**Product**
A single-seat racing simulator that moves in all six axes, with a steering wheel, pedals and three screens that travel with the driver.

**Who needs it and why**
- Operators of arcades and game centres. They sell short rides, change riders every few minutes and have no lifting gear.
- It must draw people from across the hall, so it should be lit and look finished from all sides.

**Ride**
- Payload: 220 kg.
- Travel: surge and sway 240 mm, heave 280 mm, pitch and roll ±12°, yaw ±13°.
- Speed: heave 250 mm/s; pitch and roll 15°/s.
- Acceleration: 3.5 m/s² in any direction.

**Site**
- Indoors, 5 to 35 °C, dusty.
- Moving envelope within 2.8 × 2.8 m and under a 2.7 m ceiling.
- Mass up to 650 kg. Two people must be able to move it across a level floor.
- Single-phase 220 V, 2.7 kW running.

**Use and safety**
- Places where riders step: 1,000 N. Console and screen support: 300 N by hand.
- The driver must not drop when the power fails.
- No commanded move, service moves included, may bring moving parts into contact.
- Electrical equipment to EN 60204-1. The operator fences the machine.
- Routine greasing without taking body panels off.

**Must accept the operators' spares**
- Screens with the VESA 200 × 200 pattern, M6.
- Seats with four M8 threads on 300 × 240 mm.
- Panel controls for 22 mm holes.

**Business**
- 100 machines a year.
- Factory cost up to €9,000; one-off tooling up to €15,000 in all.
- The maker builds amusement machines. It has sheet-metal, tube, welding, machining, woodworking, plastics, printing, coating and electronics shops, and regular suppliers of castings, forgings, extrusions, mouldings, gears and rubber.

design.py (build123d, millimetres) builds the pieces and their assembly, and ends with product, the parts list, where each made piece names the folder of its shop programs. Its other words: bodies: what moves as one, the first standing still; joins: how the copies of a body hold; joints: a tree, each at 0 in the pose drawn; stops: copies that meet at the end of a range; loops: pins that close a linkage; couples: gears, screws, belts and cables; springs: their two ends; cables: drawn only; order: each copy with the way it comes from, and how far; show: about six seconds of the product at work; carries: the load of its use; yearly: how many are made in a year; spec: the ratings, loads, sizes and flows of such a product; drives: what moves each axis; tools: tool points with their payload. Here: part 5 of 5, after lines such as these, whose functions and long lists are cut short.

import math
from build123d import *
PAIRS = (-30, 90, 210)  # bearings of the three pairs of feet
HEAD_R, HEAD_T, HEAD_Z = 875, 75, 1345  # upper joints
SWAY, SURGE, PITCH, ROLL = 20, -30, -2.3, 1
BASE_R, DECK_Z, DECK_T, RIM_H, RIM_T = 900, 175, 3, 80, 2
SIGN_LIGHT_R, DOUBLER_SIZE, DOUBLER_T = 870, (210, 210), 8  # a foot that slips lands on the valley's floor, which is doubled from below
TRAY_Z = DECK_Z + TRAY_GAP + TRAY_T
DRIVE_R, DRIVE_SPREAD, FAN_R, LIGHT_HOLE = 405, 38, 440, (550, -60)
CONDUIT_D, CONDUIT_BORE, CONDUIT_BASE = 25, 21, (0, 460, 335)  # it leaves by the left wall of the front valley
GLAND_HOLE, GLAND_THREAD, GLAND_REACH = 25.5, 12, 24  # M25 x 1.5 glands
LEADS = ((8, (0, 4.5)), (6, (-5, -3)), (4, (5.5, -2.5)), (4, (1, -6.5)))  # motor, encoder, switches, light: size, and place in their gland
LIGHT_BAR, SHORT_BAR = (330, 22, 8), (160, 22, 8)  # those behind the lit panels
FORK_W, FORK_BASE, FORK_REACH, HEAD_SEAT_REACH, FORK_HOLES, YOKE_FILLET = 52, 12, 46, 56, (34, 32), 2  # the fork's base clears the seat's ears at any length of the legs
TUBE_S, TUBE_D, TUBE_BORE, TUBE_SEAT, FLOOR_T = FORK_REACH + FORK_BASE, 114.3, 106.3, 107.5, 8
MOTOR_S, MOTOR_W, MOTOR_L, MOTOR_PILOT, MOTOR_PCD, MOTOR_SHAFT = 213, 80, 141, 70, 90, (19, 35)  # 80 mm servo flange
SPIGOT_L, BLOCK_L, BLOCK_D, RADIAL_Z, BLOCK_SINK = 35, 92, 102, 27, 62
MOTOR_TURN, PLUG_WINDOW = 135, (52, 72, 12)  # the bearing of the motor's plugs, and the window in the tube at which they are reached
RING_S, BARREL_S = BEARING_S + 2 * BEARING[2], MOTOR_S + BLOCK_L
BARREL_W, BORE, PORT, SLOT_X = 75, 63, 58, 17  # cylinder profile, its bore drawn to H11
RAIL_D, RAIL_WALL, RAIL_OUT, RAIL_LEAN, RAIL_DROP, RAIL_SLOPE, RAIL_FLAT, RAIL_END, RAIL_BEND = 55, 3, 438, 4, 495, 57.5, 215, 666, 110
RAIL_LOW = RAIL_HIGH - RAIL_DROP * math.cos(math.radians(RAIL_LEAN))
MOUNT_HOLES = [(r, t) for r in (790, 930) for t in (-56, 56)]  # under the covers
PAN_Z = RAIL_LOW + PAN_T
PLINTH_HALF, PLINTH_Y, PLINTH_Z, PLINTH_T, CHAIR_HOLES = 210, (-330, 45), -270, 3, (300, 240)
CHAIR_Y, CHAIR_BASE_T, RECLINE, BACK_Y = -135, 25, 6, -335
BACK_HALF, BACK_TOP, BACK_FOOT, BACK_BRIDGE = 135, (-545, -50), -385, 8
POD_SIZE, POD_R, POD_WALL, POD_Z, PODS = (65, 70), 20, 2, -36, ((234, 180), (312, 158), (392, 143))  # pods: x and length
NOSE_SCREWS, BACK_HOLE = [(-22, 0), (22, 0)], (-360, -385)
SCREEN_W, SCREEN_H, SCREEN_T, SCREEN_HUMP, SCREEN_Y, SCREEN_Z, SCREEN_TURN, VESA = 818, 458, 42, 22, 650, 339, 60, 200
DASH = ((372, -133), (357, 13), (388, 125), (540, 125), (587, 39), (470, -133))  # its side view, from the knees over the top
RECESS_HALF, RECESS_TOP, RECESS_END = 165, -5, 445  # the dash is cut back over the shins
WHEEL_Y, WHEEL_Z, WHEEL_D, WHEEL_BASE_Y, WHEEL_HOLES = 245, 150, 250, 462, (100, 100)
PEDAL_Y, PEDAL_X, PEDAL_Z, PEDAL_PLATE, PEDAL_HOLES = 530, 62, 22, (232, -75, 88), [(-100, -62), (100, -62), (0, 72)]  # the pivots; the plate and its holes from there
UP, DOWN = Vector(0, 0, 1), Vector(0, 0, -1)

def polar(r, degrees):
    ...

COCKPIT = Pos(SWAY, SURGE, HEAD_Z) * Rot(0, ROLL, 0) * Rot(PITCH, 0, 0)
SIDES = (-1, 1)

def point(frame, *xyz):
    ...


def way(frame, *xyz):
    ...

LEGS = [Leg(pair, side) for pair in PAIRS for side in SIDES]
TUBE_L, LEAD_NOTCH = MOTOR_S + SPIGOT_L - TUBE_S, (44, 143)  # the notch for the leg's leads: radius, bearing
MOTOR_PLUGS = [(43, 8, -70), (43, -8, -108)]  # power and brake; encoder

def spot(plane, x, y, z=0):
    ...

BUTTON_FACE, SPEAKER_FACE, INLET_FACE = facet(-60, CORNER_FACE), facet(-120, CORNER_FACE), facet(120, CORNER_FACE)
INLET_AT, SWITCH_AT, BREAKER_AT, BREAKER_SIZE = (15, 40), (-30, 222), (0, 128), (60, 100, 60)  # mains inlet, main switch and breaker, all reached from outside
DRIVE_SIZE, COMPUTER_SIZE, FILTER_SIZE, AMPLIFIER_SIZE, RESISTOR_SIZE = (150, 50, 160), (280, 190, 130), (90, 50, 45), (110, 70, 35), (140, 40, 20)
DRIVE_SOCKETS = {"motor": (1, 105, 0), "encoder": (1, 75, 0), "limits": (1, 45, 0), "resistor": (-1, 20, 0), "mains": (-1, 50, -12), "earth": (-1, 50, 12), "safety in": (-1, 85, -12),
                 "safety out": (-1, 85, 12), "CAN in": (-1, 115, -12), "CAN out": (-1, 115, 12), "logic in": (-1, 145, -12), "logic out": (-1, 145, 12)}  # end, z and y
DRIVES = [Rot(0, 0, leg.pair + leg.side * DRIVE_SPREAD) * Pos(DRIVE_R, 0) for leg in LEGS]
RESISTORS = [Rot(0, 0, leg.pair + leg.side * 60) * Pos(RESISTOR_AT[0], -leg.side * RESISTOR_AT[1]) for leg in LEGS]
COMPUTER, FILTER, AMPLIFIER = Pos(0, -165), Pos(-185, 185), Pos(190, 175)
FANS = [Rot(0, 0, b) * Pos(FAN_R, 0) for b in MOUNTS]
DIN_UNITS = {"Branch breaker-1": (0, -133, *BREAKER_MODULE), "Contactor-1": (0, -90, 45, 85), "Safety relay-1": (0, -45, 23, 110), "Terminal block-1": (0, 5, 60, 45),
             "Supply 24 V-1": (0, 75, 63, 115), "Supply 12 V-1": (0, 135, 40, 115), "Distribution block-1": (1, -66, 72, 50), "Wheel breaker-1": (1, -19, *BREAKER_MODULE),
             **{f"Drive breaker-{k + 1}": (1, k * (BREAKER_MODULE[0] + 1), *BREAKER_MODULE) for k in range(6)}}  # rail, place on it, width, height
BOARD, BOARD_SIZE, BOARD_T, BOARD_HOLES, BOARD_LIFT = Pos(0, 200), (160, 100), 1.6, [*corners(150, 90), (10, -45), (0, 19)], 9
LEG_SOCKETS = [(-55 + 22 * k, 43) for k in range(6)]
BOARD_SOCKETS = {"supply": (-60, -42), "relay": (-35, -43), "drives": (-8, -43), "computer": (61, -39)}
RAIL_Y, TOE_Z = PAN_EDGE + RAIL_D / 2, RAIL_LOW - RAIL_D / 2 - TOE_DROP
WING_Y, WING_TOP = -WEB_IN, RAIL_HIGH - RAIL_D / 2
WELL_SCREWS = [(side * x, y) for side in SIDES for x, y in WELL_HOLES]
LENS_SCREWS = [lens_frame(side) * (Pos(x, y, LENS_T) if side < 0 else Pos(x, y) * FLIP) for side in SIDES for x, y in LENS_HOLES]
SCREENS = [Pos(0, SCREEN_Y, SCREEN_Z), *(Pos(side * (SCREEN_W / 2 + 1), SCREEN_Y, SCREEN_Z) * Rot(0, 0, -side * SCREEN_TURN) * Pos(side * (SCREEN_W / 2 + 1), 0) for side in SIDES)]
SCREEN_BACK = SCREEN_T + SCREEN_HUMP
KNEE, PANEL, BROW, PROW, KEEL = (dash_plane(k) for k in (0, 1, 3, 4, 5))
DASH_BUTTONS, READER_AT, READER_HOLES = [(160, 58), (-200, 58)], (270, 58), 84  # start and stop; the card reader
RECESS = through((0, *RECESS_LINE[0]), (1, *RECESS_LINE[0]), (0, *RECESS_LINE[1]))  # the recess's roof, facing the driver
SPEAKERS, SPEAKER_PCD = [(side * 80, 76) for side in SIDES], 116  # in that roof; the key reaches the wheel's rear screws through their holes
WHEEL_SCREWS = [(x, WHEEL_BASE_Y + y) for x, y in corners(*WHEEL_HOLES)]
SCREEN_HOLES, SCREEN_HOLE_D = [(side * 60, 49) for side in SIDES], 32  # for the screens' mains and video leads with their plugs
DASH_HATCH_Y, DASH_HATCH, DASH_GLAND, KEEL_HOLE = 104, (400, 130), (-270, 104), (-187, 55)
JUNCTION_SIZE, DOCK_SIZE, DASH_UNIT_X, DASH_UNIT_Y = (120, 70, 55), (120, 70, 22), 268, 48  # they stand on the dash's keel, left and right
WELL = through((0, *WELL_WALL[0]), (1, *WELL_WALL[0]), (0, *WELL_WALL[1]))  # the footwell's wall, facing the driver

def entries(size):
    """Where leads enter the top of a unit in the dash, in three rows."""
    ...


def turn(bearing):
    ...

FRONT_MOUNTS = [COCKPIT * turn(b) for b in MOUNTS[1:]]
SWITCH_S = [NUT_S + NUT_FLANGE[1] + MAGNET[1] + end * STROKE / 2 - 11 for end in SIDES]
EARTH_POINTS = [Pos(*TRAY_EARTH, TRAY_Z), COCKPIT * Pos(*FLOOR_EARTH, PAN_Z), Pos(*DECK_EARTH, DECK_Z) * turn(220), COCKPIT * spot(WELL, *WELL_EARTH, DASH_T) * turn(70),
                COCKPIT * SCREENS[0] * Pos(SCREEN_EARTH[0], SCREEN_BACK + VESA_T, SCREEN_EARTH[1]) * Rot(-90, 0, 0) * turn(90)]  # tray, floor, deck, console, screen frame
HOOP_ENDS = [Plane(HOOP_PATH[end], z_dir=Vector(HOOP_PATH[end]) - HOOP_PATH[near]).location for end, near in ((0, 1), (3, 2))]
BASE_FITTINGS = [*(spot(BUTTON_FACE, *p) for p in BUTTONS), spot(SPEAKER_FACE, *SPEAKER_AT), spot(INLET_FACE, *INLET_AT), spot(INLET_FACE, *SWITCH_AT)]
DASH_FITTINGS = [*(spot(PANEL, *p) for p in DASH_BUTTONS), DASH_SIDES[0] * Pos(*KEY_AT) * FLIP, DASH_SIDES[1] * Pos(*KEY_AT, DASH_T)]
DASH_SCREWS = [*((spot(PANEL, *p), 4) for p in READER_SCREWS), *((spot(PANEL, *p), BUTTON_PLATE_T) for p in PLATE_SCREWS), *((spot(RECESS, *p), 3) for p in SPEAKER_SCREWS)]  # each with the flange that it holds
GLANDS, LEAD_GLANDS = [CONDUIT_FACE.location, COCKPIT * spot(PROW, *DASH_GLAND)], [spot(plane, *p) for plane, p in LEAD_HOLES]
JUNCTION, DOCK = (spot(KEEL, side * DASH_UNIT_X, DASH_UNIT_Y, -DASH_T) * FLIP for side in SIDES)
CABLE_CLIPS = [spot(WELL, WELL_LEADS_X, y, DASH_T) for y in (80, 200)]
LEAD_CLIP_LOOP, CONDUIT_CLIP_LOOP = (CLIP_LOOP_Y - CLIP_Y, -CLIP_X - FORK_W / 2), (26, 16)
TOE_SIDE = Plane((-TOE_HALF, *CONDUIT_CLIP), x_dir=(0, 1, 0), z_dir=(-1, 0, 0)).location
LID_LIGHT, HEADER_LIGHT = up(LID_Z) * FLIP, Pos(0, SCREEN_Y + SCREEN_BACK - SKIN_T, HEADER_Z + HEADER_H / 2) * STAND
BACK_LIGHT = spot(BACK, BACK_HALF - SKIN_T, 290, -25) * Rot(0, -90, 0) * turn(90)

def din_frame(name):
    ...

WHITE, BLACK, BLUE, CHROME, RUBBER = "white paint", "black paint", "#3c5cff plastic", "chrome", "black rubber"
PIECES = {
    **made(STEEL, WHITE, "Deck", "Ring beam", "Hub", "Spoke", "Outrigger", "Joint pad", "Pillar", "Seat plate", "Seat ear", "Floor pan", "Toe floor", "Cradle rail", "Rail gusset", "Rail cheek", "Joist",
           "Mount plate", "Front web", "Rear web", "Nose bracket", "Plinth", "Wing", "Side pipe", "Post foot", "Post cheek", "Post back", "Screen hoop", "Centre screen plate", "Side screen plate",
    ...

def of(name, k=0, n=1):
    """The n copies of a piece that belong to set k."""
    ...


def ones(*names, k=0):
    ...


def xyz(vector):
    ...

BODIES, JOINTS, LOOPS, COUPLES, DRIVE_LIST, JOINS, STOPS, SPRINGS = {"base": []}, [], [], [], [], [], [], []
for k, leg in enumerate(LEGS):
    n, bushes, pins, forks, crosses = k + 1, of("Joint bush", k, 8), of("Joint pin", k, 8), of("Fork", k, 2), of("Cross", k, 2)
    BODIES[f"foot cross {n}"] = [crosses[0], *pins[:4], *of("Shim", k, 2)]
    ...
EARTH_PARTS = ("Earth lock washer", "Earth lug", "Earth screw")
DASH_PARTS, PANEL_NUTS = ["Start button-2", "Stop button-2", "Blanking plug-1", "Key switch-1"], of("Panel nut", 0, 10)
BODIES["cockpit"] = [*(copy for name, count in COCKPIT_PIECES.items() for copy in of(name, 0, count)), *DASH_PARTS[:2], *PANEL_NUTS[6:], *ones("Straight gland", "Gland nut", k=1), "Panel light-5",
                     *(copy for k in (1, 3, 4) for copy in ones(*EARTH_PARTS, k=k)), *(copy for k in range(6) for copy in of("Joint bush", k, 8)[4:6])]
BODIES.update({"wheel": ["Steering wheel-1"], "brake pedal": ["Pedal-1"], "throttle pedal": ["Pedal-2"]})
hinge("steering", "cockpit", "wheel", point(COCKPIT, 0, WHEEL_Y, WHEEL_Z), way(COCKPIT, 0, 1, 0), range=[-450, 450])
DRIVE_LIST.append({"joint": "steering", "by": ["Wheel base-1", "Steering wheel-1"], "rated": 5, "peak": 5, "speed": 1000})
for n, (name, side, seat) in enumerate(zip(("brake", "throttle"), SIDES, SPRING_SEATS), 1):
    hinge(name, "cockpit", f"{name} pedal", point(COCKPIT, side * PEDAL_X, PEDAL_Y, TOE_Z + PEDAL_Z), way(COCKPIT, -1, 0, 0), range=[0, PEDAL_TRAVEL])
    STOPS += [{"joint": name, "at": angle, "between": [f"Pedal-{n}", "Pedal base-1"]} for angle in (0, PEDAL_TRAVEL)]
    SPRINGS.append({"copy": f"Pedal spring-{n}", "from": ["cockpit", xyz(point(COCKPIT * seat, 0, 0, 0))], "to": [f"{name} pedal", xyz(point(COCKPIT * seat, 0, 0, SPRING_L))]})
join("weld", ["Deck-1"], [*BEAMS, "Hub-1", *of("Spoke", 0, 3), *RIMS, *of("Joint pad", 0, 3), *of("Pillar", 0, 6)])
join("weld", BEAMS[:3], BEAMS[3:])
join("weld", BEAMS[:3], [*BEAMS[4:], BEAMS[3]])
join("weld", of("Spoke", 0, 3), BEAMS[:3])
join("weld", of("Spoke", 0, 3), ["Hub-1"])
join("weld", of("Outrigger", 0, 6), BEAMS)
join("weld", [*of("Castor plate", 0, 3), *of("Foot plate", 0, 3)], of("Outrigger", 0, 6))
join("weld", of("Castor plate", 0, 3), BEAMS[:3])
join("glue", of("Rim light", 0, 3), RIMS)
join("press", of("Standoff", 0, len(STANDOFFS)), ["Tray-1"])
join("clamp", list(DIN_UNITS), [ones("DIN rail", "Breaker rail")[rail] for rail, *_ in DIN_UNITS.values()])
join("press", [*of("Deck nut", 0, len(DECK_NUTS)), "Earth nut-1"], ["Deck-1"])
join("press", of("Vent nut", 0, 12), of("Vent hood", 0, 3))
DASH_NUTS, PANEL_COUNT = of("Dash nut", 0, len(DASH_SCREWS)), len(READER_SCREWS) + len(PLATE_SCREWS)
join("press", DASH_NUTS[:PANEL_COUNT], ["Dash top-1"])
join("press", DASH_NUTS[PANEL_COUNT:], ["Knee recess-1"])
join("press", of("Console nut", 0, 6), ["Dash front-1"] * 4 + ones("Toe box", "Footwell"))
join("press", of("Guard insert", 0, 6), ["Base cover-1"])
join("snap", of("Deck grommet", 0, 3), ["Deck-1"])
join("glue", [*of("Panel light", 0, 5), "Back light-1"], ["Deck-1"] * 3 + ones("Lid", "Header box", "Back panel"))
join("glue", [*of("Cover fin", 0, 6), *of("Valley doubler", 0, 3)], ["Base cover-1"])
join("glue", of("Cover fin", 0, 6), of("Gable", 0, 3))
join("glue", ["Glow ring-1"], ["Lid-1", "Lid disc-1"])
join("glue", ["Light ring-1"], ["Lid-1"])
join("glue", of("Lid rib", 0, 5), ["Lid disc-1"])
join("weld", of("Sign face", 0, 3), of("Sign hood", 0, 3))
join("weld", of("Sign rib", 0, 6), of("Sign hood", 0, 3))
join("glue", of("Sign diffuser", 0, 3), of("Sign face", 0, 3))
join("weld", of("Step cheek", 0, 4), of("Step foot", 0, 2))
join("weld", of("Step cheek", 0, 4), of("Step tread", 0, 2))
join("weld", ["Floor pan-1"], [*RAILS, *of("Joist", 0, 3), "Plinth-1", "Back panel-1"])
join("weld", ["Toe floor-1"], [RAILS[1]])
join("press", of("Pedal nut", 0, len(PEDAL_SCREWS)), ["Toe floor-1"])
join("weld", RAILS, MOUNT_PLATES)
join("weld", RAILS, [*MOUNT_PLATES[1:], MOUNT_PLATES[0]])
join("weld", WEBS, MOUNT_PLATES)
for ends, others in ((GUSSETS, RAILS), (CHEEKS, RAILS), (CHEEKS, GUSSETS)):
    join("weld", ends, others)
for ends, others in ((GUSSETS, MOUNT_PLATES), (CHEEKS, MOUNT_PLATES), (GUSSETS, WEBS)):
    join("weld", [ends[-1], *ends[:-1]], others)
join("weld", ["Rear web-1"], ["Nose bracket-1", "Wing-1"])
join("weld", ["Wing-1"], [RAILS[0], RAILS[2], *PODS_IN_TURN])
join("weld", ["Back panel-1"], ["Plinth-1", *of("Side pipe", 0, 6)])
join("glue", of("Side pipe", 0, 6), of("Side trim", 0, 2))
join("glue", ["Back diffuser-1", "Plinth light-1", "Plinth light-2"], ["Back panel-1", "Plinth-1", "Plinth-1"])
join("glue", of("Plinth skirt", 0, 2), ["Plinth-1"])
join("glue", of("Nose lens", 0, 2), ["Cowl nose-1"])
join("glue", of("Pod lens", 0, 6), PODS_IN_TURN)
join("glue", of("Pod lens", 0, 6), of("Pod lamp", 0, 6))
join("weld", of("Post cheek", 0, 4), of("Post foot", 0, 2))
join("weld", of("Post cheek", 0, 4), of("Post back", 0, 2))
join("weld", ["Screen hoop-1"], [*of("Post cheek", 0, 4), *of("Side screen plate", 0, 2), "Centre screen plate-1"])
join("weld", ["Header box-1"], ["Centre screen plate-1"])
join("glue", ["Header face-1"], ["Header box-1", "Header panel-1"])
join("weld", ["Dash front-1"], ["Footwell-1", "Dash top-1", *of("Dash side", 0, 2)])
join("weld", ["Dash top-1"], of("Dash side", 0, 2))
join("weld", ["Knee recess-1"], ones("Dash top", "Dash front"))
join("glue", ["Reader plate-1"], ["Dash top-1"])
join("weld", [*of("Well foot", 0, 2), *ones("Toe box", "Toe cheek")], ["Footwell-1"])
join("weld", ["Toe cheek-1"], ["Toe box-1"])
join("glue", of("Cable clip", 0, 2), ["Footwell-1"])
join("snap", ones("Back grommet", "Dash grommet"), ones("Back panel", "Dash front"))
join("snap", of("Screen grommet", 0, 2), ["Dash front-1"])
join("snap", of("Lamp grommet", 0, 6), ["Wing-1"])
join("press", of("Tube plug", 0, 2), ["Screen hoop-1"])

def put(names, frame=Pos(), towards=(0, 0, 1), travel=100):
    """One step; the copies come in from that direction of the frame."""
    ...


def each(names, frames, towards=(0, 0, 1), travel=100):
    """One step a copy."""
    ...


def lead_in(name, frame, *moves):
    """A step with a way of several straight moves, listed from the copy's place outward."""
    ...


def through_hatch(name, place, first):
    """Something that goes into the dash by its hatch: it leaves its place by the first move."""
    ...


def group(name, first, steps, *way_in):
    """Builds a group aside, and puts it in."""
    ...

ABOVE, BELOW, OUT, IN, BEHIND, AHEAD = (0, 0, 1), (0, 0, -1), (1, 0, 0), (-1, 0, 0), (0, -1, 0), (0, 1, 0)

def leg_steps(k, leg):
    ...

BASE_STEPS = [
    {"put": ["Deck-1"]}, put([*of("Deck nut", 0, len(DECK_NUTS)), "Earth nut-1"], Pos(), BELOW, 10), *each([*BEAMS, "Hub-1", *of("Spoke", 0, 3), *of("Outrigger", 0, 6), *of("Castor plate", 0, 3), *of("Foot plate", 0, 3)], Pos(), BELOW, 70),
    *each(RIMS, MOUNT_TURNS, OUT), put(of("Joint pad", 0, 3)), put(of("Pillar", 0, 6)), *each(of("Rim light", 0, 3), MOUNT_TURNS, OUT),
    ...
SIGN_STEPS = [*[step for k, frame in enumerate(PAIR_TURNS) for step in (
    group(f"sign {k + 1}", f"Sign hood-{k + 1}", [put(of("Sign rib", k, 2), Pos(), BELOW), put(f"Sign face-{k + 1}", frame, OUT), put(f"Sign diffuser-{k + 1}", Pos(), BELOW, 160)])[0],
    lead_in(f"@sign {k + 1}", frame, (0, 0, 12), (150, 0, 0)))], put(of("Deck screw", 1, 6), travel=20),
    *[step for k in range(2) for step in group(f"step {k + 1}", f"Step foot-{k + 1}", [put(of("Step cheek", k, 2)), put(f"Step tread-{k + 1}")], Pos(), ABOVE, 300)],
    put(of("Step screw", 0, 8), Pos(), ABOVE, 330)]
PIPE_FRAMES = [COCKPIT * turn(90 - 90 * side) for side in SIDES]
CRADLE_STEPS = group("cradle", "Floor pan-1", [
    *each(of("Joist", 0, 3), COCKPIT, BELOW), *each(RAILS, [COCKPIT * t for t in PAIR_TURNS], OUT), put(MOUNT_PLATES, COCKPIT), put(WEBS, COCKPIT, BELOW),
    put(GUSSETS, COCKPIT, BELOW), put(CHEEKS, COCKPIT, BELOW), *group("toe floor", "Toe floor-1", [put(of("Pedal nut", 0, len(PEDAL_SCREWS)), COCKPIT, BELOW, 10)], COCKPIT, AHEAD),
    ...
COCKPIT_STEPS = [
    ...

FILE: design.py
    *group("console", "Dash front-1", [
        put(of("Console nut", 0, 4), COCKPIT * PROW.location, BELOW, 10),
        *group("footwell", "Footwell-1", [
            put("Console nut-6", COCKPIT * WELL.location, BELOW, 10), *group("toe box", "Toe box-1", [put("Console nut-5", COCKPIT, OUT, 10), put("Toe cheek-1", COCKPIT, OUT)], COCKPIT, AHEAD)], COCKPIT, BELOW),
        put(of("Well foot", 0, 2), COCKPIT, BELOW),
        *group("recess", "Knee recess-1", [put(DASH_NUTS[PANEL_COUNT:], COCKPIT * RECESS.location, BELOW, 10)], COCKPIT, ABOVE, 300),
        *group("dash top", "Dash top-1", [put(DASH_NUTS[:PANEL_COUNT], COCKPIT * PANEL.location, BELOW, 10)], COCKPIT * KNEE.location, ABOVE, 300), *each(of("Dash side", 0, 2), PIPE_FRAMES, OUT),
        put("Dash grommet-1", COCKPIT, BELOW, 10), put(of("Screen grommet", 0, 2), COCKPIT * BROW.location), put(of("Cable clip", 0, 2), COCKPIT * WELL.location, ABOVE, 20),
        *each(ones(*EARTH_PARTS, k=3), COCKPIT * WELL.location, ABOVE, 20), *each(["Conduit clip-1", "Console screw-9"], COCKPIT, IN),
        *each(DASH_PARTS, [COCKPIT * p for p in DASH_FITTINGS], ABOVE, 60),
        *[through_hatch(nut, p.position, way(p, *BELOW) * 50) for nut, p in zip(PANEL_NUTS[6:], DASH_FITTINGS)],
        put(ones("Wheel base", "Steering wheel"), COCKPIT), *[through_hatch(screw, Vector(*p, DASH[2][1]), DOWN * 90) for screw, p in zip(of("Wheel screw", 0, 4), WHEEL_SCREWS)],
        through_hatch("Junction box-1", JUNCTION.position, Vector(20, 25, 70)), through_hatch("Video hub-1", DOCK.position, Vector(-20, 25, 70)), put(of("Console screw", 0, 4), COCKPIT, BELOW, 20),
        put("Straight gland-2", GLANDS[1], ABOVE, 20), through_hatch("Gland nut-2", PROW.from_local_coords(DASH_GLAND), PROW.z_dir * -30),
        put(ones("Card reader", "Button plate", "Reader plate"), COCKPIT * PANEL.location), put(of("Dash screw", 0, PANEL_COUNT), COCKPIT * PANEL.location),
        put(of("Speaker", 0, 2), COCKPIT * RECESS.location), put(of("Dash screw", 0, len(DASH_SCREWS))[PANEL_COUNT:], COCKPIT * RECESS.location),
        put("Dash hatch-1", COCKPIT * PROW.location), put(of("Console screw", 1, 4), COCKPIT * PROW.location, ABOVE, 20)], COCKPIT, ABOVE, 600),
    put(of("Floor screw", 0, len(WELL_SCREWS)), COCKPIT, ABOVE, 20),
    put(ones("Chair base", "Chair shell", "Chair pad", "Chair cushion", "Chair belt"), COCKPIT, ABOVE, 400), put(of("Chair screw", 0, 4), COCKPIT, BELOW, 220),
    *group("nose", "Cowl nose-1", [
        put(of("Nose lens", 0, 2), COCKPIT, BEHIND),
        *[put(f"{name}-{n}", COCKPIT * screw, side, 12) for n, screw in enumerate(LENS_SCREWS, 1) for name, side in (("Lens screw", ABOVE), ("Lens nut", BELOW))]], COCKPIT, BEHIND),
    put(of("Nose screw", 0, 2), COCKPIT, BEHIND), put("Cowl hood-1", COCKPIT), put(of("Hood screw", 0, 2), COCKPIT), put(of("Mount cover", 0, 2), COCKPIT, ABOVE, 200),
    *group("screen frame", "Screen hoop-1", [
        *each(ones("Centre screen plate", "Side screen plate") + ["Side screen plate-2"], [COCKPIT * s for s in SCREENS], BEHIND), *each(of("Post cheek", 0, 4), FRONT_MOUNTS, OUT), *each(of("Post back", 0, 2), FRONT_MOUNTS, OUT),
        put(of("Post foot", 0, 2), COCKPIT, BELOW), put("Header box-1", COCKPIT, BEHIND), *each(of("Tube plug", 0, 2), [COCKPIT * end for end in HOOP_ENDS], ABOVE, 20),
        *each(ones(*EARTH_PARTS, k=4), COCKPIT, AHEAD, 20), put("Panel light-5", COCKPIT, BEHIND), put("Header face-1", COCKPIT, BEHIND), put("Header panel-1", COCKPIT, BEHIND)], COCKPIT, ABOVE, 400),
    *[lead_in(screw, FRONT_MOUNTS[i // 4], (0, 0, 20), (0, MOUNT_HOLES[i % 4][1], 0), (300, 0, 0)) for i, screw in enumerate(of("Post screw", 0, 8))],
    *[step for k in range(3) for step in ({**lead_in("", COCKPIT * SCREENS[k], (0, -50 * (k == 0) - 1, 0), (0, 0, 700)), "put": ones("Screen", "Screen panel", k=k)}, put(of("Screen screw", k, 4), COCKPIT * SCREENS[k], AHEAD, 20))]]
ORDER = [*BASE_STEPS, *(step for k, leg in enumerate(LEGS) for step in leg_steps(k, leg)), *SIGN_STEPS, *CRADLE_STEPS, *COCKPIT_STEPS]


def ride(seconds, surge=0, sway=0, heave=0, roll=0, pitch=0, yaw=0, steer=0, throttle=0, brake=0):
    pose = Pos(sway, surge, HEAD_Z + heave) * Rot(pitch, roll, yaw) * COCKPIT.inverse()
    lengths = {f"leg {k + 1}": round((point(pose, *leg.head) - leg.foot).length - (leg.head - leg.foot).length, 1) for k, leg in enumerate(LEGS)}
    return {"move": {**lengths, "steering": steer, "throttle": throttle, "brake": brake}, "seconds": seconds}


# ---- Cables
# Rails
#   220 V, 12 A running and 20 A at peak: mains inlet > main switch > 25 A breaker > filter > contactor > distribution block, 4 mm2
#   220 V behind the contactor: distribution block > a 10 A breaker for each drive, 1.5 mm2; and > 3 A breaker > through the conduit the wheel base, 0.5 mm2
#   220 V ahead of it, 6 A: filter > 10 A branch breaker > terminal block > computer, both supplies, and through the conduit the junction box > three screens, 1.0 mm2
#   DC link, 310 to 390 V, each drive its own: its chopper puts 170 W in a full descent, and 50 W in play, into its braking resistor
#   24 V, 11 A at peak, from ahead of the contactor: the six drives' logic, 0.5 A each in one chain (4 A fuse); safety relay with contactor coil and six brakes of 0.5 A;
#     motion board (2 A fuse) with the legs' lights; three fans
#   12 V, 11 A at peak: the other lights, those of the cockpit from the junction box; amplifier
#   Earth: inlet > terminal block > a stud each on tray and deck, through the junction box on cockpit floor, console and screen frame, and through the distribution block
#     on each drive; to each leg in its motor lead, to the wheel base in its mains lead
# Loads and inputs
#   Motor n: drive n, 5 A and 10 A at peak, motor lead 4 x 1.0 + 2 x 0.5 mm2. Brake n: the brake output of drive n, in the same lead. Encoder n: drive n, encoder lead
#   Limit switches of leg n: the limit inputs of drive n, switch lead; from rated speed the drive stops by itself in 3.5 of the 5 mm before a buffer
#   Resistor n and its cut-out: drive n, one lead. Light of leg n: socket n of the motion board, light lead
#   Drives: CAN and enable in one chain from the motion board; safe torque off, the brakes' 24 V and the drives' alarm contacts in another, from the safety relay and back.
#     An alarm contact is closed while the drive's logic runs without a fault, with or without mains, so the relay can pull in at switch-on and after a stop
#   Stop buttons: in series on both channels of the safety relay, which drops the contactor, and with it legs and wheel, the torque and the brakes;
#     so do a drive's alarm and the monitor's relay on the motion board, which has a contact in each channel
#   Key switch, start and reset buttons and the contact of the motion board's ready relay: the safety relay's start circuit. Fans: 24 V supply. Speakers: amplifier
#   Video hub: one USB-C lead from the computer; from it an HDMI lead to each screen, and USB to wheel, pedals and card reader
#   The conduit holds seven leads, which fill 40% of its bore: mains, the wheel's mains, earth, USB-C, stop and start, 12 V, sound
#   The site fences the moving legs off and wires its gate into the stop circuit; that loop is left out
CABLES, EARTH, SIGNAL = [], "#9cc020 plastic", "grey rubber"


def node(body, frame, place, heading):
    return [body, xyz(point(frame, *place)), xyz(way(frame, *heading))]


def cable(d, *nodes, finish=RUBBER):
    CABLES.append({"d": d, "finish": finish, "through": list(nodes)})


def socket(frame, size, end, z, y=0):
    """A socket at the end of a unit on the tray: where it is and which way it faces."""
    return point(frame, end * (size[0] / 2 + 3), y, TRAY_Z + z), way(frame, end, 0, 0)


def drive_socket(k, name):
    return socket(DRIVES[k], DRIVE_SIZE, *DRIVE_SOCKETS[name])


def terminal(name, row, x=0, n=1):
    """A terminal of a unit on a rail: on its shoulder, row 1 or -1, or in its top, row 0."""
    return point(din_frame(f"{name}-{n}"), x, row * 33, DIN_UNITS[f"{name}-{n}"][3] * (0.65 if row else 1)), UP


def board_socket(x, y):
    return point(BOARD, x, y, TRAY_Z + BOARD_LIFT + BOARD_T), UP


def behind(fitting, depth):
    return point(fitting, 0, 0, -depth), way(fitting, *BELOW)


def rise(port, toward, d, height):
    """The points by which a cable leaves its port and climbs to the height at which it crosses the tray."""
    (place, facing), bend = port, 4 * d
    points = [(place, facing)]
    if facing.Z < 0.9:
        level = Vector(facing.X, facing.Y).normalized()
        place += level * bend * (1 - facing.Z) + UP * bend * math.sqrt(1 - facing.Z ** 2)
        points += [(place, UP)] * (place.Z < height - bend)
    across = Vector(toward.X - place.X, toward.Y - place.Y)
    reach = min(bend, across.length * 0.45)
    points += [(Vector(place.X, place.Y, height - bend), UP)] * (place.Z < height - 2 * bend)
    return [*points, (Vector(place.X, place.Y, height) + across.normalized() * reach, across.normalized())]


def in_base(points, backward=False):
    return [["base", xyz(p), xyz(-v if backward else v)] for p, v in (points[::-1] if backward else points)]


def jumper(d, a, b, height=370, finish=RUBBER):
    cable(d, *in_base(rise(a, b[0], d, height)), *in_base(rise(b, a[0], d, height), backward=True), finish=finish)


def spur(d, port, frame, *stations, height=378, finish=RUBBER):
    """From a port on the tray out between the pillars, through stations of (place, heading) in a frame."""
    cable(d, *in_base(rise(port, point(frame, *stations[0][0]), d, height)), *(node("base", frame, *s) for s in stations), finish=finish)


LEAD_LOOPS = {-1: (((707, -307, 220), (0.8, 0.55, -0.1)), ((748, -257, 233), (0.3, 0.75, 0.6))), 1: (((670, 300, 225), (0.9, -1, -0.3)), ((675, 225, 230), (-0.4, -1, 0.7)))}


def leg_leads(k, leg):
    body, drive, side = f"cylinder {k + 1}", DRIVES[k], leg.side
    pair, gland, motor = turn(leg.pair), LEAD_GLANDS[k], leg.barrel * turn(MOTOR_TURN)
    notch = motor * Pos(*polar(LEAD_NOTCH[0], LEAD_NOTCH[1] - MOTOR_TURN))

    def loop(i):
        """Out through the gland, round in a slack loop, and up through the clip and the sleeve."""
        (x, y), clipped = LEADS[i][1], ((0, 3), (-2, -4), (5, -0.5), (3, -4.5))[i]
        return [node("base", gland, (x, y, -GLAND_THREAD), ABOVE), node("base", gland, (x, y, GLAND_REACH), ABOVE), *(node("base", pair * Pos(x, 0, y), *s) for s in LEAD_LOOPS[side]),
                node(body, notch, (*clipped, FORK_REACH), ABOVE), node(body, notch, (*clipped, TUBE_S + FLOOR_T + 4), ABOVE)]

    for i, name in enumerate(("motor", "encoder")):
        _, y, z = MOTOR_PLUGS[i]
        cable(LEADS[i][0], *in_base([drive_socket(k, name)]), node("base", drive, (150, -side * 55, TRAY_Z + DRIVE_SOCKETS[name][1] / 2.5), (0.6, -side * 0.8, -0.5)), *loop(i),
              node(body, motor, (45, y, MOTOR_S + z - 11), ABOVE))
    lane = turn(leg.pair + side * 27)
    neck = BARREL_S - 20  # the thin leads leave the motor tube by its window, and go up inside the shroud and round the bearing block
    round_block = lambda sense, *angles: [node(body, leg.barrel, (*polar(BLOCK_D / 2 + 3.3, a), neck), (*polar(sense, a + 90), 0)) for a in angles]
    to_switch = [*round_block(-1, 150, 135, 110), node(body, leg.barrel, (0, 50, BARREL_S + 25), (0.4, -0.1, 1)), node(body, leg.barrel, (SLOT_X, BARREL_W / 2 + 1.5, SWITCH_S[0] + 14), (0.6, -1, 0))]
    to_light = [*round_block(1, 210, 225, 245), node(body, leg.barrel, (0, -BLOCK_D / 2 - 3, BARREL_S + 5), ABOVE), node(body, leg.barrel, (0, -BARREL_W / 2 - 2, BARREL_S + 50), ABOVE)]
    from_drive = [*in_base([drive_socket(k, "limits")]), node("base", drive, (135, -side * 60, TRAY_Z + 14), (0.6, -side * 0.8, -0.1))]
    from_board = [*in_base(rise(board_socket(*LEG_SOCKETS[k]), point(lane, 300, 0), 4, 376)), node("base", lane, (300, 0, 376), OUT), node("base", lane, (500, 0, 300), (0.5, 0, -1)),
                  node("base", lane, (585, -side * 10, 200), (1, -side * 0.1, -0.3))]
    for i, hand, start, tail in ((2, 1, from_drive, to_switch), (3, -1, from_board, to_light)):
        window = [node(body, motor, (45, 19, 100 - 5 * hand), (0.1, 0.2, 1)), node(body, motor, (54, 22, 130 - 5 * hand), (0.15, 0.6, 1)), node(body, leg.barrel, (*polar(60, 171 - 3 * hand), 160), (0, -0.4, 1))]
        cable(4, *start, *loop(i), *window, node(body, leg.barrel, (*polar(61, 180 - 12 * hand), neck - 55), ABOVE),
              node(body, leg.barrel, (*polar(61, 180 - 12 * hand), neck - 30), ABOVE), *tail, finish=SIGNAL)
    cable(4, node(body, leg.barrel, (SLOT_X, BARREL_W / 2 - 3.5, SWITCH_S[0] + 28), ABOVE), node(body, leg.barrel, (SLOT_X, BARREL_W / 2 - 3.5, SWITCH_S[1]), ABOVE), finish=SIGNAL)


for k, leg in enumerate(LEGS):
    leg_leads(k, leg)
    jumper(6, terminal("Distribution block", -1, 10 * k - 20), terminal("Drive breaker", -1, n=k + 1), 290 + 8 * k)
    jumper(7, terminal("Drive breaker", 1, n=k + 1), drive_socket(k, "mains"), 366)
    jumper(3, terminal("Distribution block", 0, 10 * k - 20), drive_socket(k, "earth"), 358, EARTH)
    jumper(5, drive_socket(k - 1, "logic out") if k else terminal("Supply 24 V", 1, -10), drive_socket(k, "logic in"), 403)
    jumper(5, drive_socket(k - 1, "CAN out") if k else board_socket(*BOARD_SOCKETS["drives"]), drive_socket(k, "CAN in"), 386, SIGNAL)
    jumper(6, drive_socket(k - 1, "safety out") if k else terminal("Safety relay", -1), drive_socket(k, "safety in"), 394, SIGNAL)
    cable(6, *in_base([drive_socket(k, "resistor")]), node("base", RESISTORS[k], (-135, -leg.side * 14, TRAY_Z + 16), (0.2, leg.side, 0)),
          *in_base([socket(RESISTORS[k], RESISTOR_SIZE, -1, 13)], backward=True))
jumper(6, drive_socket(5, "safety out"), terminal("Safety relay", -1, 9), 394, SIGNAL)
jumper(9, terminal("Contactor", -1), terminal("Distribution block", 1), 340)
jumper(4, terminal("Terminal block", 1, 0), terminal("Distribution block", 0, -30), 325, EARTH)
jumper(5, terminal("Distribution block", -1, -30), terminal("Wheel breaker", -1), 282)


def behind_cover(*stations):
    """Stations of (place, heading) inside the facet that carries the mains inlet."""
    return [node("base", INLET_FACE.location, *s) for s in stations]


def from_cover(d, stations, port, height, finish=RUBBER):
    """From that facet over the drives to a port on the tray."""
    lane = turn(118)
    cable(d, *behind_cover(*stations), node("base", lane, (440, 0, height), IN), *in_base(rise(port, point(lane, 440, 0), d, height), backward=True), finish=finish)


cable(9, *behind_cover(((*INLET_AT, -25), BELOW), ((10, 70, -52), AHEAD), ((-30, 190, -80), (-0.1, 1, 0)), ((*SWITCH_AT, -45), ABOVE)))
cable(9, *behind_cover(((SWITCH_AT[0] + 5, SWITCH_AT[1], -45), BELOW), ((-20, 190, -72), BEHIND), ((-5, 128, -25), ABOVE), ((-5, 128, 0), ABOVE)))
from_cover(9, [((5, 128, 0), BELOW), ((5, 128, -25), BELOW)], socket(FILTER, FILTER_SIZE, -1, 25), 368)
from_cover(4, [((INLET_AT[0] + 6, INLET_AT[1], -25), BELOW), ((21, 70, -48), AHEAD)], terminal("Terminal block", 1, 25), 360, EARTH)
jumper(9, socket(FILTER, FILTER_SIZE, 1, 25), terminal("Contactor", 1, -8), 330)
jumper(6, terminal("Contactor", 1, 5), terminal("Branch breaker", 1), 315)
jumper(6, terminal("Branch breaker", -1), terminal("Terminal block", -1, -20), 345)
jumper(6, terminal("Terminal block", -1, 0), terminal("Supply 24 V", -1), 335)
jumper(6, terminal("Terminal block", -1, 10), terminal("Supply 12 V", -1), 345)
jumper(6, terminal("Terminal block", -1, 20), socket(COMPUTER, COMPUTER_SIZE, 1, 40), 355)
jumper(4, terminal("Terminal block", 1, -20), (point(EARTH_POINTS[0], 18, 0, 3.5), way(EARTH_POINTS[0], *OUT)), 300, EARTH)
spur(4, terminal("Terminal block", 1, -25), EARTH_POINTS[2], ((200, 0, 150), (-1, 0, -0.6)), ((60, 0, 28), (-1, 0, -0.7)), ((18, 0, 3.5), IN), height=350, finish=EARTH)
jumper(5, terminal("Supply 24 V", 1, -20), terminal("Safety relay", 1), 335)
jumper(4, terminal("Safety relay", -1, -6), terminal("Contactor", 1, 15), 330, SIGNAL)
jumper(6, terminal("Safety relay", 1, 6), board_socket(*BOARD_SOCKETS["relay"]), 325, SIGNAL)
jumper(5, terminal("Supply 24 V", 1, 0), board_socket(*BOARD_SOCKETS["supply"]), 315)
jumper(5, terminal("Supply 12 V", 1, 10), socket(AMPLIFIER, AMPLIFIER_SIZE, 1, 20), 310)
jumper(5, socket(COMPUTER, COMPUTER_SIZE, -1, 90), board_socket(*BOARD_SOCKETS["computer"]), 360, SIGNAL)

jumper(4, socket(COMPUTER, COMPUTER_SIZE, -1, 40), socket(AMPLIFIER, AMPLIFIER_SIZE, -1, 20), 350, SIGNAL)
for fitting, depth in zip(BASE_FITTINGS[:3], (45, 35, 35)):
    port, relay = behind(fitting, depth + 60), terminal("Safety relay", -1, 6)
    cable(4, *in_base([behind(fitting, depth), *rise(port, relay[0], 4, 355)]), *in_base(rise(relay, port[0], 4, 355), backward=True), finish=SIGNAL)
jumper(4, behind(BASE_FITTINGS[3], 16), socket(AMPLIFIER, AMPLIFIER_SIZE, -1, 20), 390, SIGNAL)
for fan in FANS:
    spur(3, terminal("Supply 24 V", 1, 20), fan, ((-140, 45, 378), OUT), ((-53, 40, TRAY_Z + 25), BELOW))
for bearing in PAIRS:  # rim and sign lights, under the valley and through the deck
    spur(4, terminal("Supply 12 V", 1), turn(bearing), ((265, -60, 378), OUT), ((320, -60, 320), BELOW), ((385, -60, 250), (1, 0, -0.4)), ((520, -60, 212), (1, 0, -0.4)), ((*LIGHT_HOLE, DECK_Z), BELOW),
         ((600, -30, 100), (1, 0.9, 0)), ((800, 150, 96), OUT), ((*polar(BASE_R + 1, 19.5), DECK_Z - RIM_H - 2), (0.3, 0.6, 0.6)))
    cable(4, *(node("base", turn(bearing), *s) for s in (
        ((*polar(BASE_R + 2.5, 19.5), DECK_Z - RIM_H + 4), (0.33, -0.94, 0)), ((*polar(BASE_R + 5, 13), 125), (0.1, -0.4, 1)), ((893, 190, 170), ABOVE), ((880, 186, 188), (-1, -0.3, -0.1)), ((SIGN_LIGHT_R, LIGHT_BAR[0] / 2, DECK_Z + 4), BEHIND))))
spur(4, terminal("Supply 12 V", 1, -10), LID_LIGHT, ((200, -20, 40), (0.5, 0.5, -1)), ((LIGHT_BAR[0] / 2, 0, 4), IN), height=350)


def on_cockpit(*stations):
    return [node("cockpit", COCKPIT, *s) for s in stations]


def arriving(port, d):
    """The last two stations of a cable that runs into a port."""
    place, facing = port
    return [(place + facing * 4 * d, -facing), (place, -facing)]


def through_hole(frame, x=0, y=0):
    return [(point(frame, x, y, z), way(frame, *ABOVE)) for z in (-8, 8)]


def earth_lug(k):
    return behind(COCKPIT.inverse() * EARTH_POINTS[k] * Pos(18, 0, 3.5) * Rot(0, -90, 0), 0)


JUNCTION_PORTS, DOCK_PORTS = (iter([(point(frame, x, y, z + 3), UP) for x, y, z in entries(size)]) for frame, size in ((JUNCTION, JUNCTION_SIZE), (DOCK, DOCK_SIZE)))
CLIP_LOOP = point(TOE_SIDE, CONDUIT_CLIP_LOOP[0], 0, CONDUIT_CLIP_LOOP[1])
CONDUIT = [  # it lies in a turn in the front valley and hangs free from its clip, which gives the cockpit its whole travel
    node("base", GLANDS[0], (0, 0, GLAND_REACH), ABOVE), node("base", GLANDS[0], (0, 0, GLAND_REACH + 20), ABOVE),
    *(node("base", Pos(), *s) for s in (((20, 450, 385), (1, 0.1, -0.3)), ((85, 515, 330), (0.2, 1, -0.5)), ((10, 620, 250), (-1, 0, -0.2)), ((-80, 570, 305), (-0.1, -0.6, 1)), ((5, 550, 390), (1, 0.2, 0)),
                                        ((68, 602, 455), (-0.2, 0.3, 1)), ((-15, 636, 520), (-1, 0.2, 0.7)), ((-100, 660, 690), (-0.2, 0, 1)))),
    *on_cockpit((CLIP_LOOP + DOWN * 20, ABOVE), (CLIP_LOOP + UP * 20, ABOVE), ((-195, 655, -185), (-0.5, -0.45, 0.75))),
    node("cockpit", GLANDS[1], (0, 0, GLAND_REACH + 20), BELOW), node("cockpit", GLANDS[1], (0, 0, GLAND_REACH), BELOW)]
cable(CONDUIT_D, *CONDUIT)
for k, (d, port, end, finish) in enumerate((
        (7, terminal("Terminal block", 1, 10), next(JUNCTION_PORTS), RUBBER), (4, terminal("Terminal block", 1, -10), next(JUNCTION_PORTS), EARTH),
        (5, terminal("Safety relay", 1, -6), next(JUNCTION_PORTS), SIGNAL), (4, terminal("Supply 12 V", 1, 15), next(JUNCTION_PORTS), RUBBER),
        (5, socket(COMPUTER, COMPUTER_SIZE, 1, 90), next(DOCK_PORTS), SIGNAL), (4, socket(AMPLIFIER, AMPLIFIER_SIZE, -1, 20), next(JUNCTION_PORTS), SIGNAL),
        (5.5, terminal("Wheel breaker", 1), behind(Pos(-4, WHEEL_BASE_Y, DASH[2][1]), 0), RUBBER))):
    run = [node("base", GLANDS[0], (0, 0, -GLAND_THREAD), ABOVE), *CONDUIT, node("cockpit", GLANDS[1], (0, 0, -GLAND_THREAD), BELOW)]
    side_by_side = [[body, xyz(Plane(place, z_dir=heading).from_local_coords(polar(6.5 * (k > 0), 60 * k))), heading] for body, place, heading in run]
    cable(d, *in_base(rise(port, Vector(-205, 330), d, 372)), node("base", Pos(), (-205, 330, 372), (-0.3, 1, 0)), node("base", Pos(), (-205, 420, 325), (0, 1, -0.4)), *side_by_side,
          *on_cockpit(((-262, 462, 0), (0, -1, 0.1) if end[0].X < -RECESS_HALF else (1, -0.2, 0.2)), *arriving(end, d)), finish=finish)


def branch(d, ports, *stations, finish=RUBBER):
    """From the next port of the junction box or the hub, through stations of (place, heading) in the cockpit."""
    place, facing = next(ports)
    across = way(Pos(), stations[0][0].X - place.X, 470 - place.Y, 0)
    cable(d, *on_cockpit((place, facing), (Vector(place.X, place.Y, 5) + across * 30, across), *stations), finish=finish)


branch(4, DOCK_PORTS, *arriving(behind(Pos(5, WHEEL_BASE_Y, DASH[2][1]), 0), 10), finish=SIGNAL)
branch(4, DOCK_PORTS, *arriving(behind(spot(PANEL, *READER_AT), 0), 6), finish=SIGNAL)
for frame, depth in (*zip(DASH_FITTINGS[:2], (35, 45)), (DASH_FITTINGS[3], 24), *((spot(RECESS, *p), 46) for p in SPEAKERS)):
    branch(4, JUNCTION_PORTS, *arriving(behind(frame, depth), 4), finish=SIGNAL)


def under_screen(hole, x, y):
    """Out through a grommet in the dash's brow, and under the centre screen."""
    frame, lane = spot(BROW, *SCREEN_HOLES[hole]), SCREEN_HOLES[hole][0] + x
    return [(point(frame, x, y, -50), way(frame, *ABOVE)), *through_hole(frame, x, y), (point(SCREENS[0], lane, 20, -SCREEN_H / 2 - 16), AHEAD), (point(SCREENS[0], lane, SCREEN_T + 11, 20 - SCREEN_H / 2), ABOVE)]


for hole, (d, ports) in enumerate(((7, JUNCTION_PORTS), (6, DOCK_PORTS))):  # mains and video
    for side, screen in zip((0, -1, 1), SCREENS):
        depth, z, x = SCREEN_T + 11, -178 - 9 * hole, SCREEN_HOLES[hole][0] / (1 + abs(side))
        behind_screens = [(point(frame, side * along, depth, z), way(frame, side, 0, 0)) for frame, along in ((SCREENS[0], 130), (SCREENS[0], SCREEN_W / 2), (screen, -SCREEN_W / 2), (screen, -70)) if side]
        branch(d, ports, *under_screen(hole, 8 * side, 3), *behind_screens, (point(screen, x, depth, 80 - SCREEN_H / 2), ABOVE))
branch(4, JUNCTION_PORTS, *under_screen(0, 3, -5)[:4], (point(SCREENS[0], -20, SCREEN_BACK + 2, -SCREEN_H / 2 - 4), (0.5, 0.3, 1)), *arriving(earth_lug(4), 4), finish=EARTH)
branch(4, JUNCTION_PORTS, *under_screen(0, -3, -5), *((point(SCREENS[0], x, SCREEN_T + 5, z), heading) for x, z, heading in (  # the header's light
    (-130, -165, IN), (-360, -165, IN), (-398, -130, ABOVE), (-398, 150, ABOVE), (-230, 210, (1, 0, 0.5)))), (point(HEADER_LIGHT, -LIGHT_BAR[0] / 2, 0, 4), OUT))


def down_the_wall(x, y):
    """Out through the grommet in the dash's keel, and down through the clips."""
    keel = spot(KEEL, *KEEL_HOLE)
    return [(point(keel, x, y, -90), DOWN), *through_hole(keel, x, y), *((point(clip, x, along, 11 + y), way(clip, *BEHIND)) for clip in CABLE_CLIPS[::-1] for along in (8, -8))]


branch(4, JUNCTION_PORTS, *down_the_wall(-4, -4)[:3], *arriving(earth_lug(3), 6), finish=EARTH)
branch(4, JUNCTION_PORTS, *down_the_wall(-3, 2), *arriving(earth_lug(1), 6), finish=EARTH)
branch(4, DOCK_PORTS, *down_the_wall(3, 2), ((-165, 272, PAN_Z + 24), (1, -0.2, -0.1)), ((-116, 310, PAN_Z + 14), (0.1, 1, 0)), ((-114, RAIL_Y, RAIL_LOW + RAIL_D / 2 + 4), AHEAD),
       ((-114, PEDAL_Y - 45, TOE_Z + 22), (0, 1, -0.5)), ((-PEDAL_X - 22, PEDAL_Y, TOE_Z + 12), OUT), finish=SIGNAL)
branch(4, JUNCTION_PORTS, *down_the_wall(0, -3), ((-205, 225, PAN_Z + 4), BEHIND), ((-PLINTH_HALF - 6, 100, PAN_Z + 4), BEHIND), ((-PLINTH_HALF - 4, 40, -335), BEHIND))
for side in SIDES:  # lamps in the pods, by way of the plinth's lights
    for x, length in PODS:
        cable(3, *(node("cockpit", COCKPIT, *s) for s in (
            ((side * (PLINTH_HALF + 4), -290, -335), BEHIND), ((side * (PLINTH_HALF + 4), -332, -335), BEHIND), ((side * 190, -350, -332), (-side, 0, 0.1)),
            ((side * 148, -350, -300), ABOVE), ((side * 145, -352, -235), (0, -0.2, 1)), ((side * 145, -385, -160), (0, -0.3, 1)), ((side * 145, -450, -62), (0, -1, 0.3)),
            ((side * x, WING_Y + 45, POD_Z), BEHIND), ((side * x, WING_Y - length + 24, POD_Z), BEHIND))))
cable(3, *(node("cockpit", COCKPIT, *s) for s in (  # the back's light
    ((PLINTH_HALF + 4, -290, -335), BEHIND), ((PLINTH_HALF + 4, -335, -340), (0, -1, -0.3)), ((BACK_HALF + 20, *BACK_HOLE), IN), ((BACK_HALF - 6, *BACK_HOLE), IN),
    ((BACK_HALF - 12, -385, -345), (0, -0.4, 1)), (point(BACK_LIGHT, -SHORT_BAR[0] / 2, 0, 4), way(BACK_LIGHT, *OUT)))))
cable(4, *(node("cockpit", COCKPIT, *s) for s in (
    ((PLINTH_HALF + 4, 40, -335), AHEAD), ((PLINTH_HALF - 10, PLINTH_Y[1] + 9, -335), IN), ((10 - PLINTH_HALF, PLINTH_Y[1] + 9, -335), IN), ((-PLINTH_HALF - 4, 40, -335), BEHIND))))

product = {
    "name": "Six-axis racing simulator",
    "yearly": 100,
    "pieces": PIECES,
    "bodies": BODIES,
    "joins": JOINS,
    "joints": JOINTS,
    "stops": STOPS,
    "springs": SPRINGS,
    "loops": LOOPS,
    "couples": COUPLES,
    "drives": DRIVE_LIST,
    "tools": [{"on": "Chair base-1", "at": xyz(point(COCKPIT, 0, CHAIR_Y, 0)), "payload_kg": 220}],
    "carries": [{"on": ["Chair cushion-1"], "newtons": 2200}],
    "cables": CABLES,
    "order": ORDER,
    "show": [ride(0.9, heave=-170), ride(1.5, surge=60, heave=60, pitch=9, throttle=15), ride(1, sway=-50, heave=80, roll=9, steer=-90),
             ride(1.4, sway=20, heave=50, roll=-4, yaw=10, steer=90), ride(0.9, SURGE, SWAY, 0, ROLL, PITCH, brake=15)],
    "spec": {"grams": 500000, "volts": 220, "watts": 2700},
}
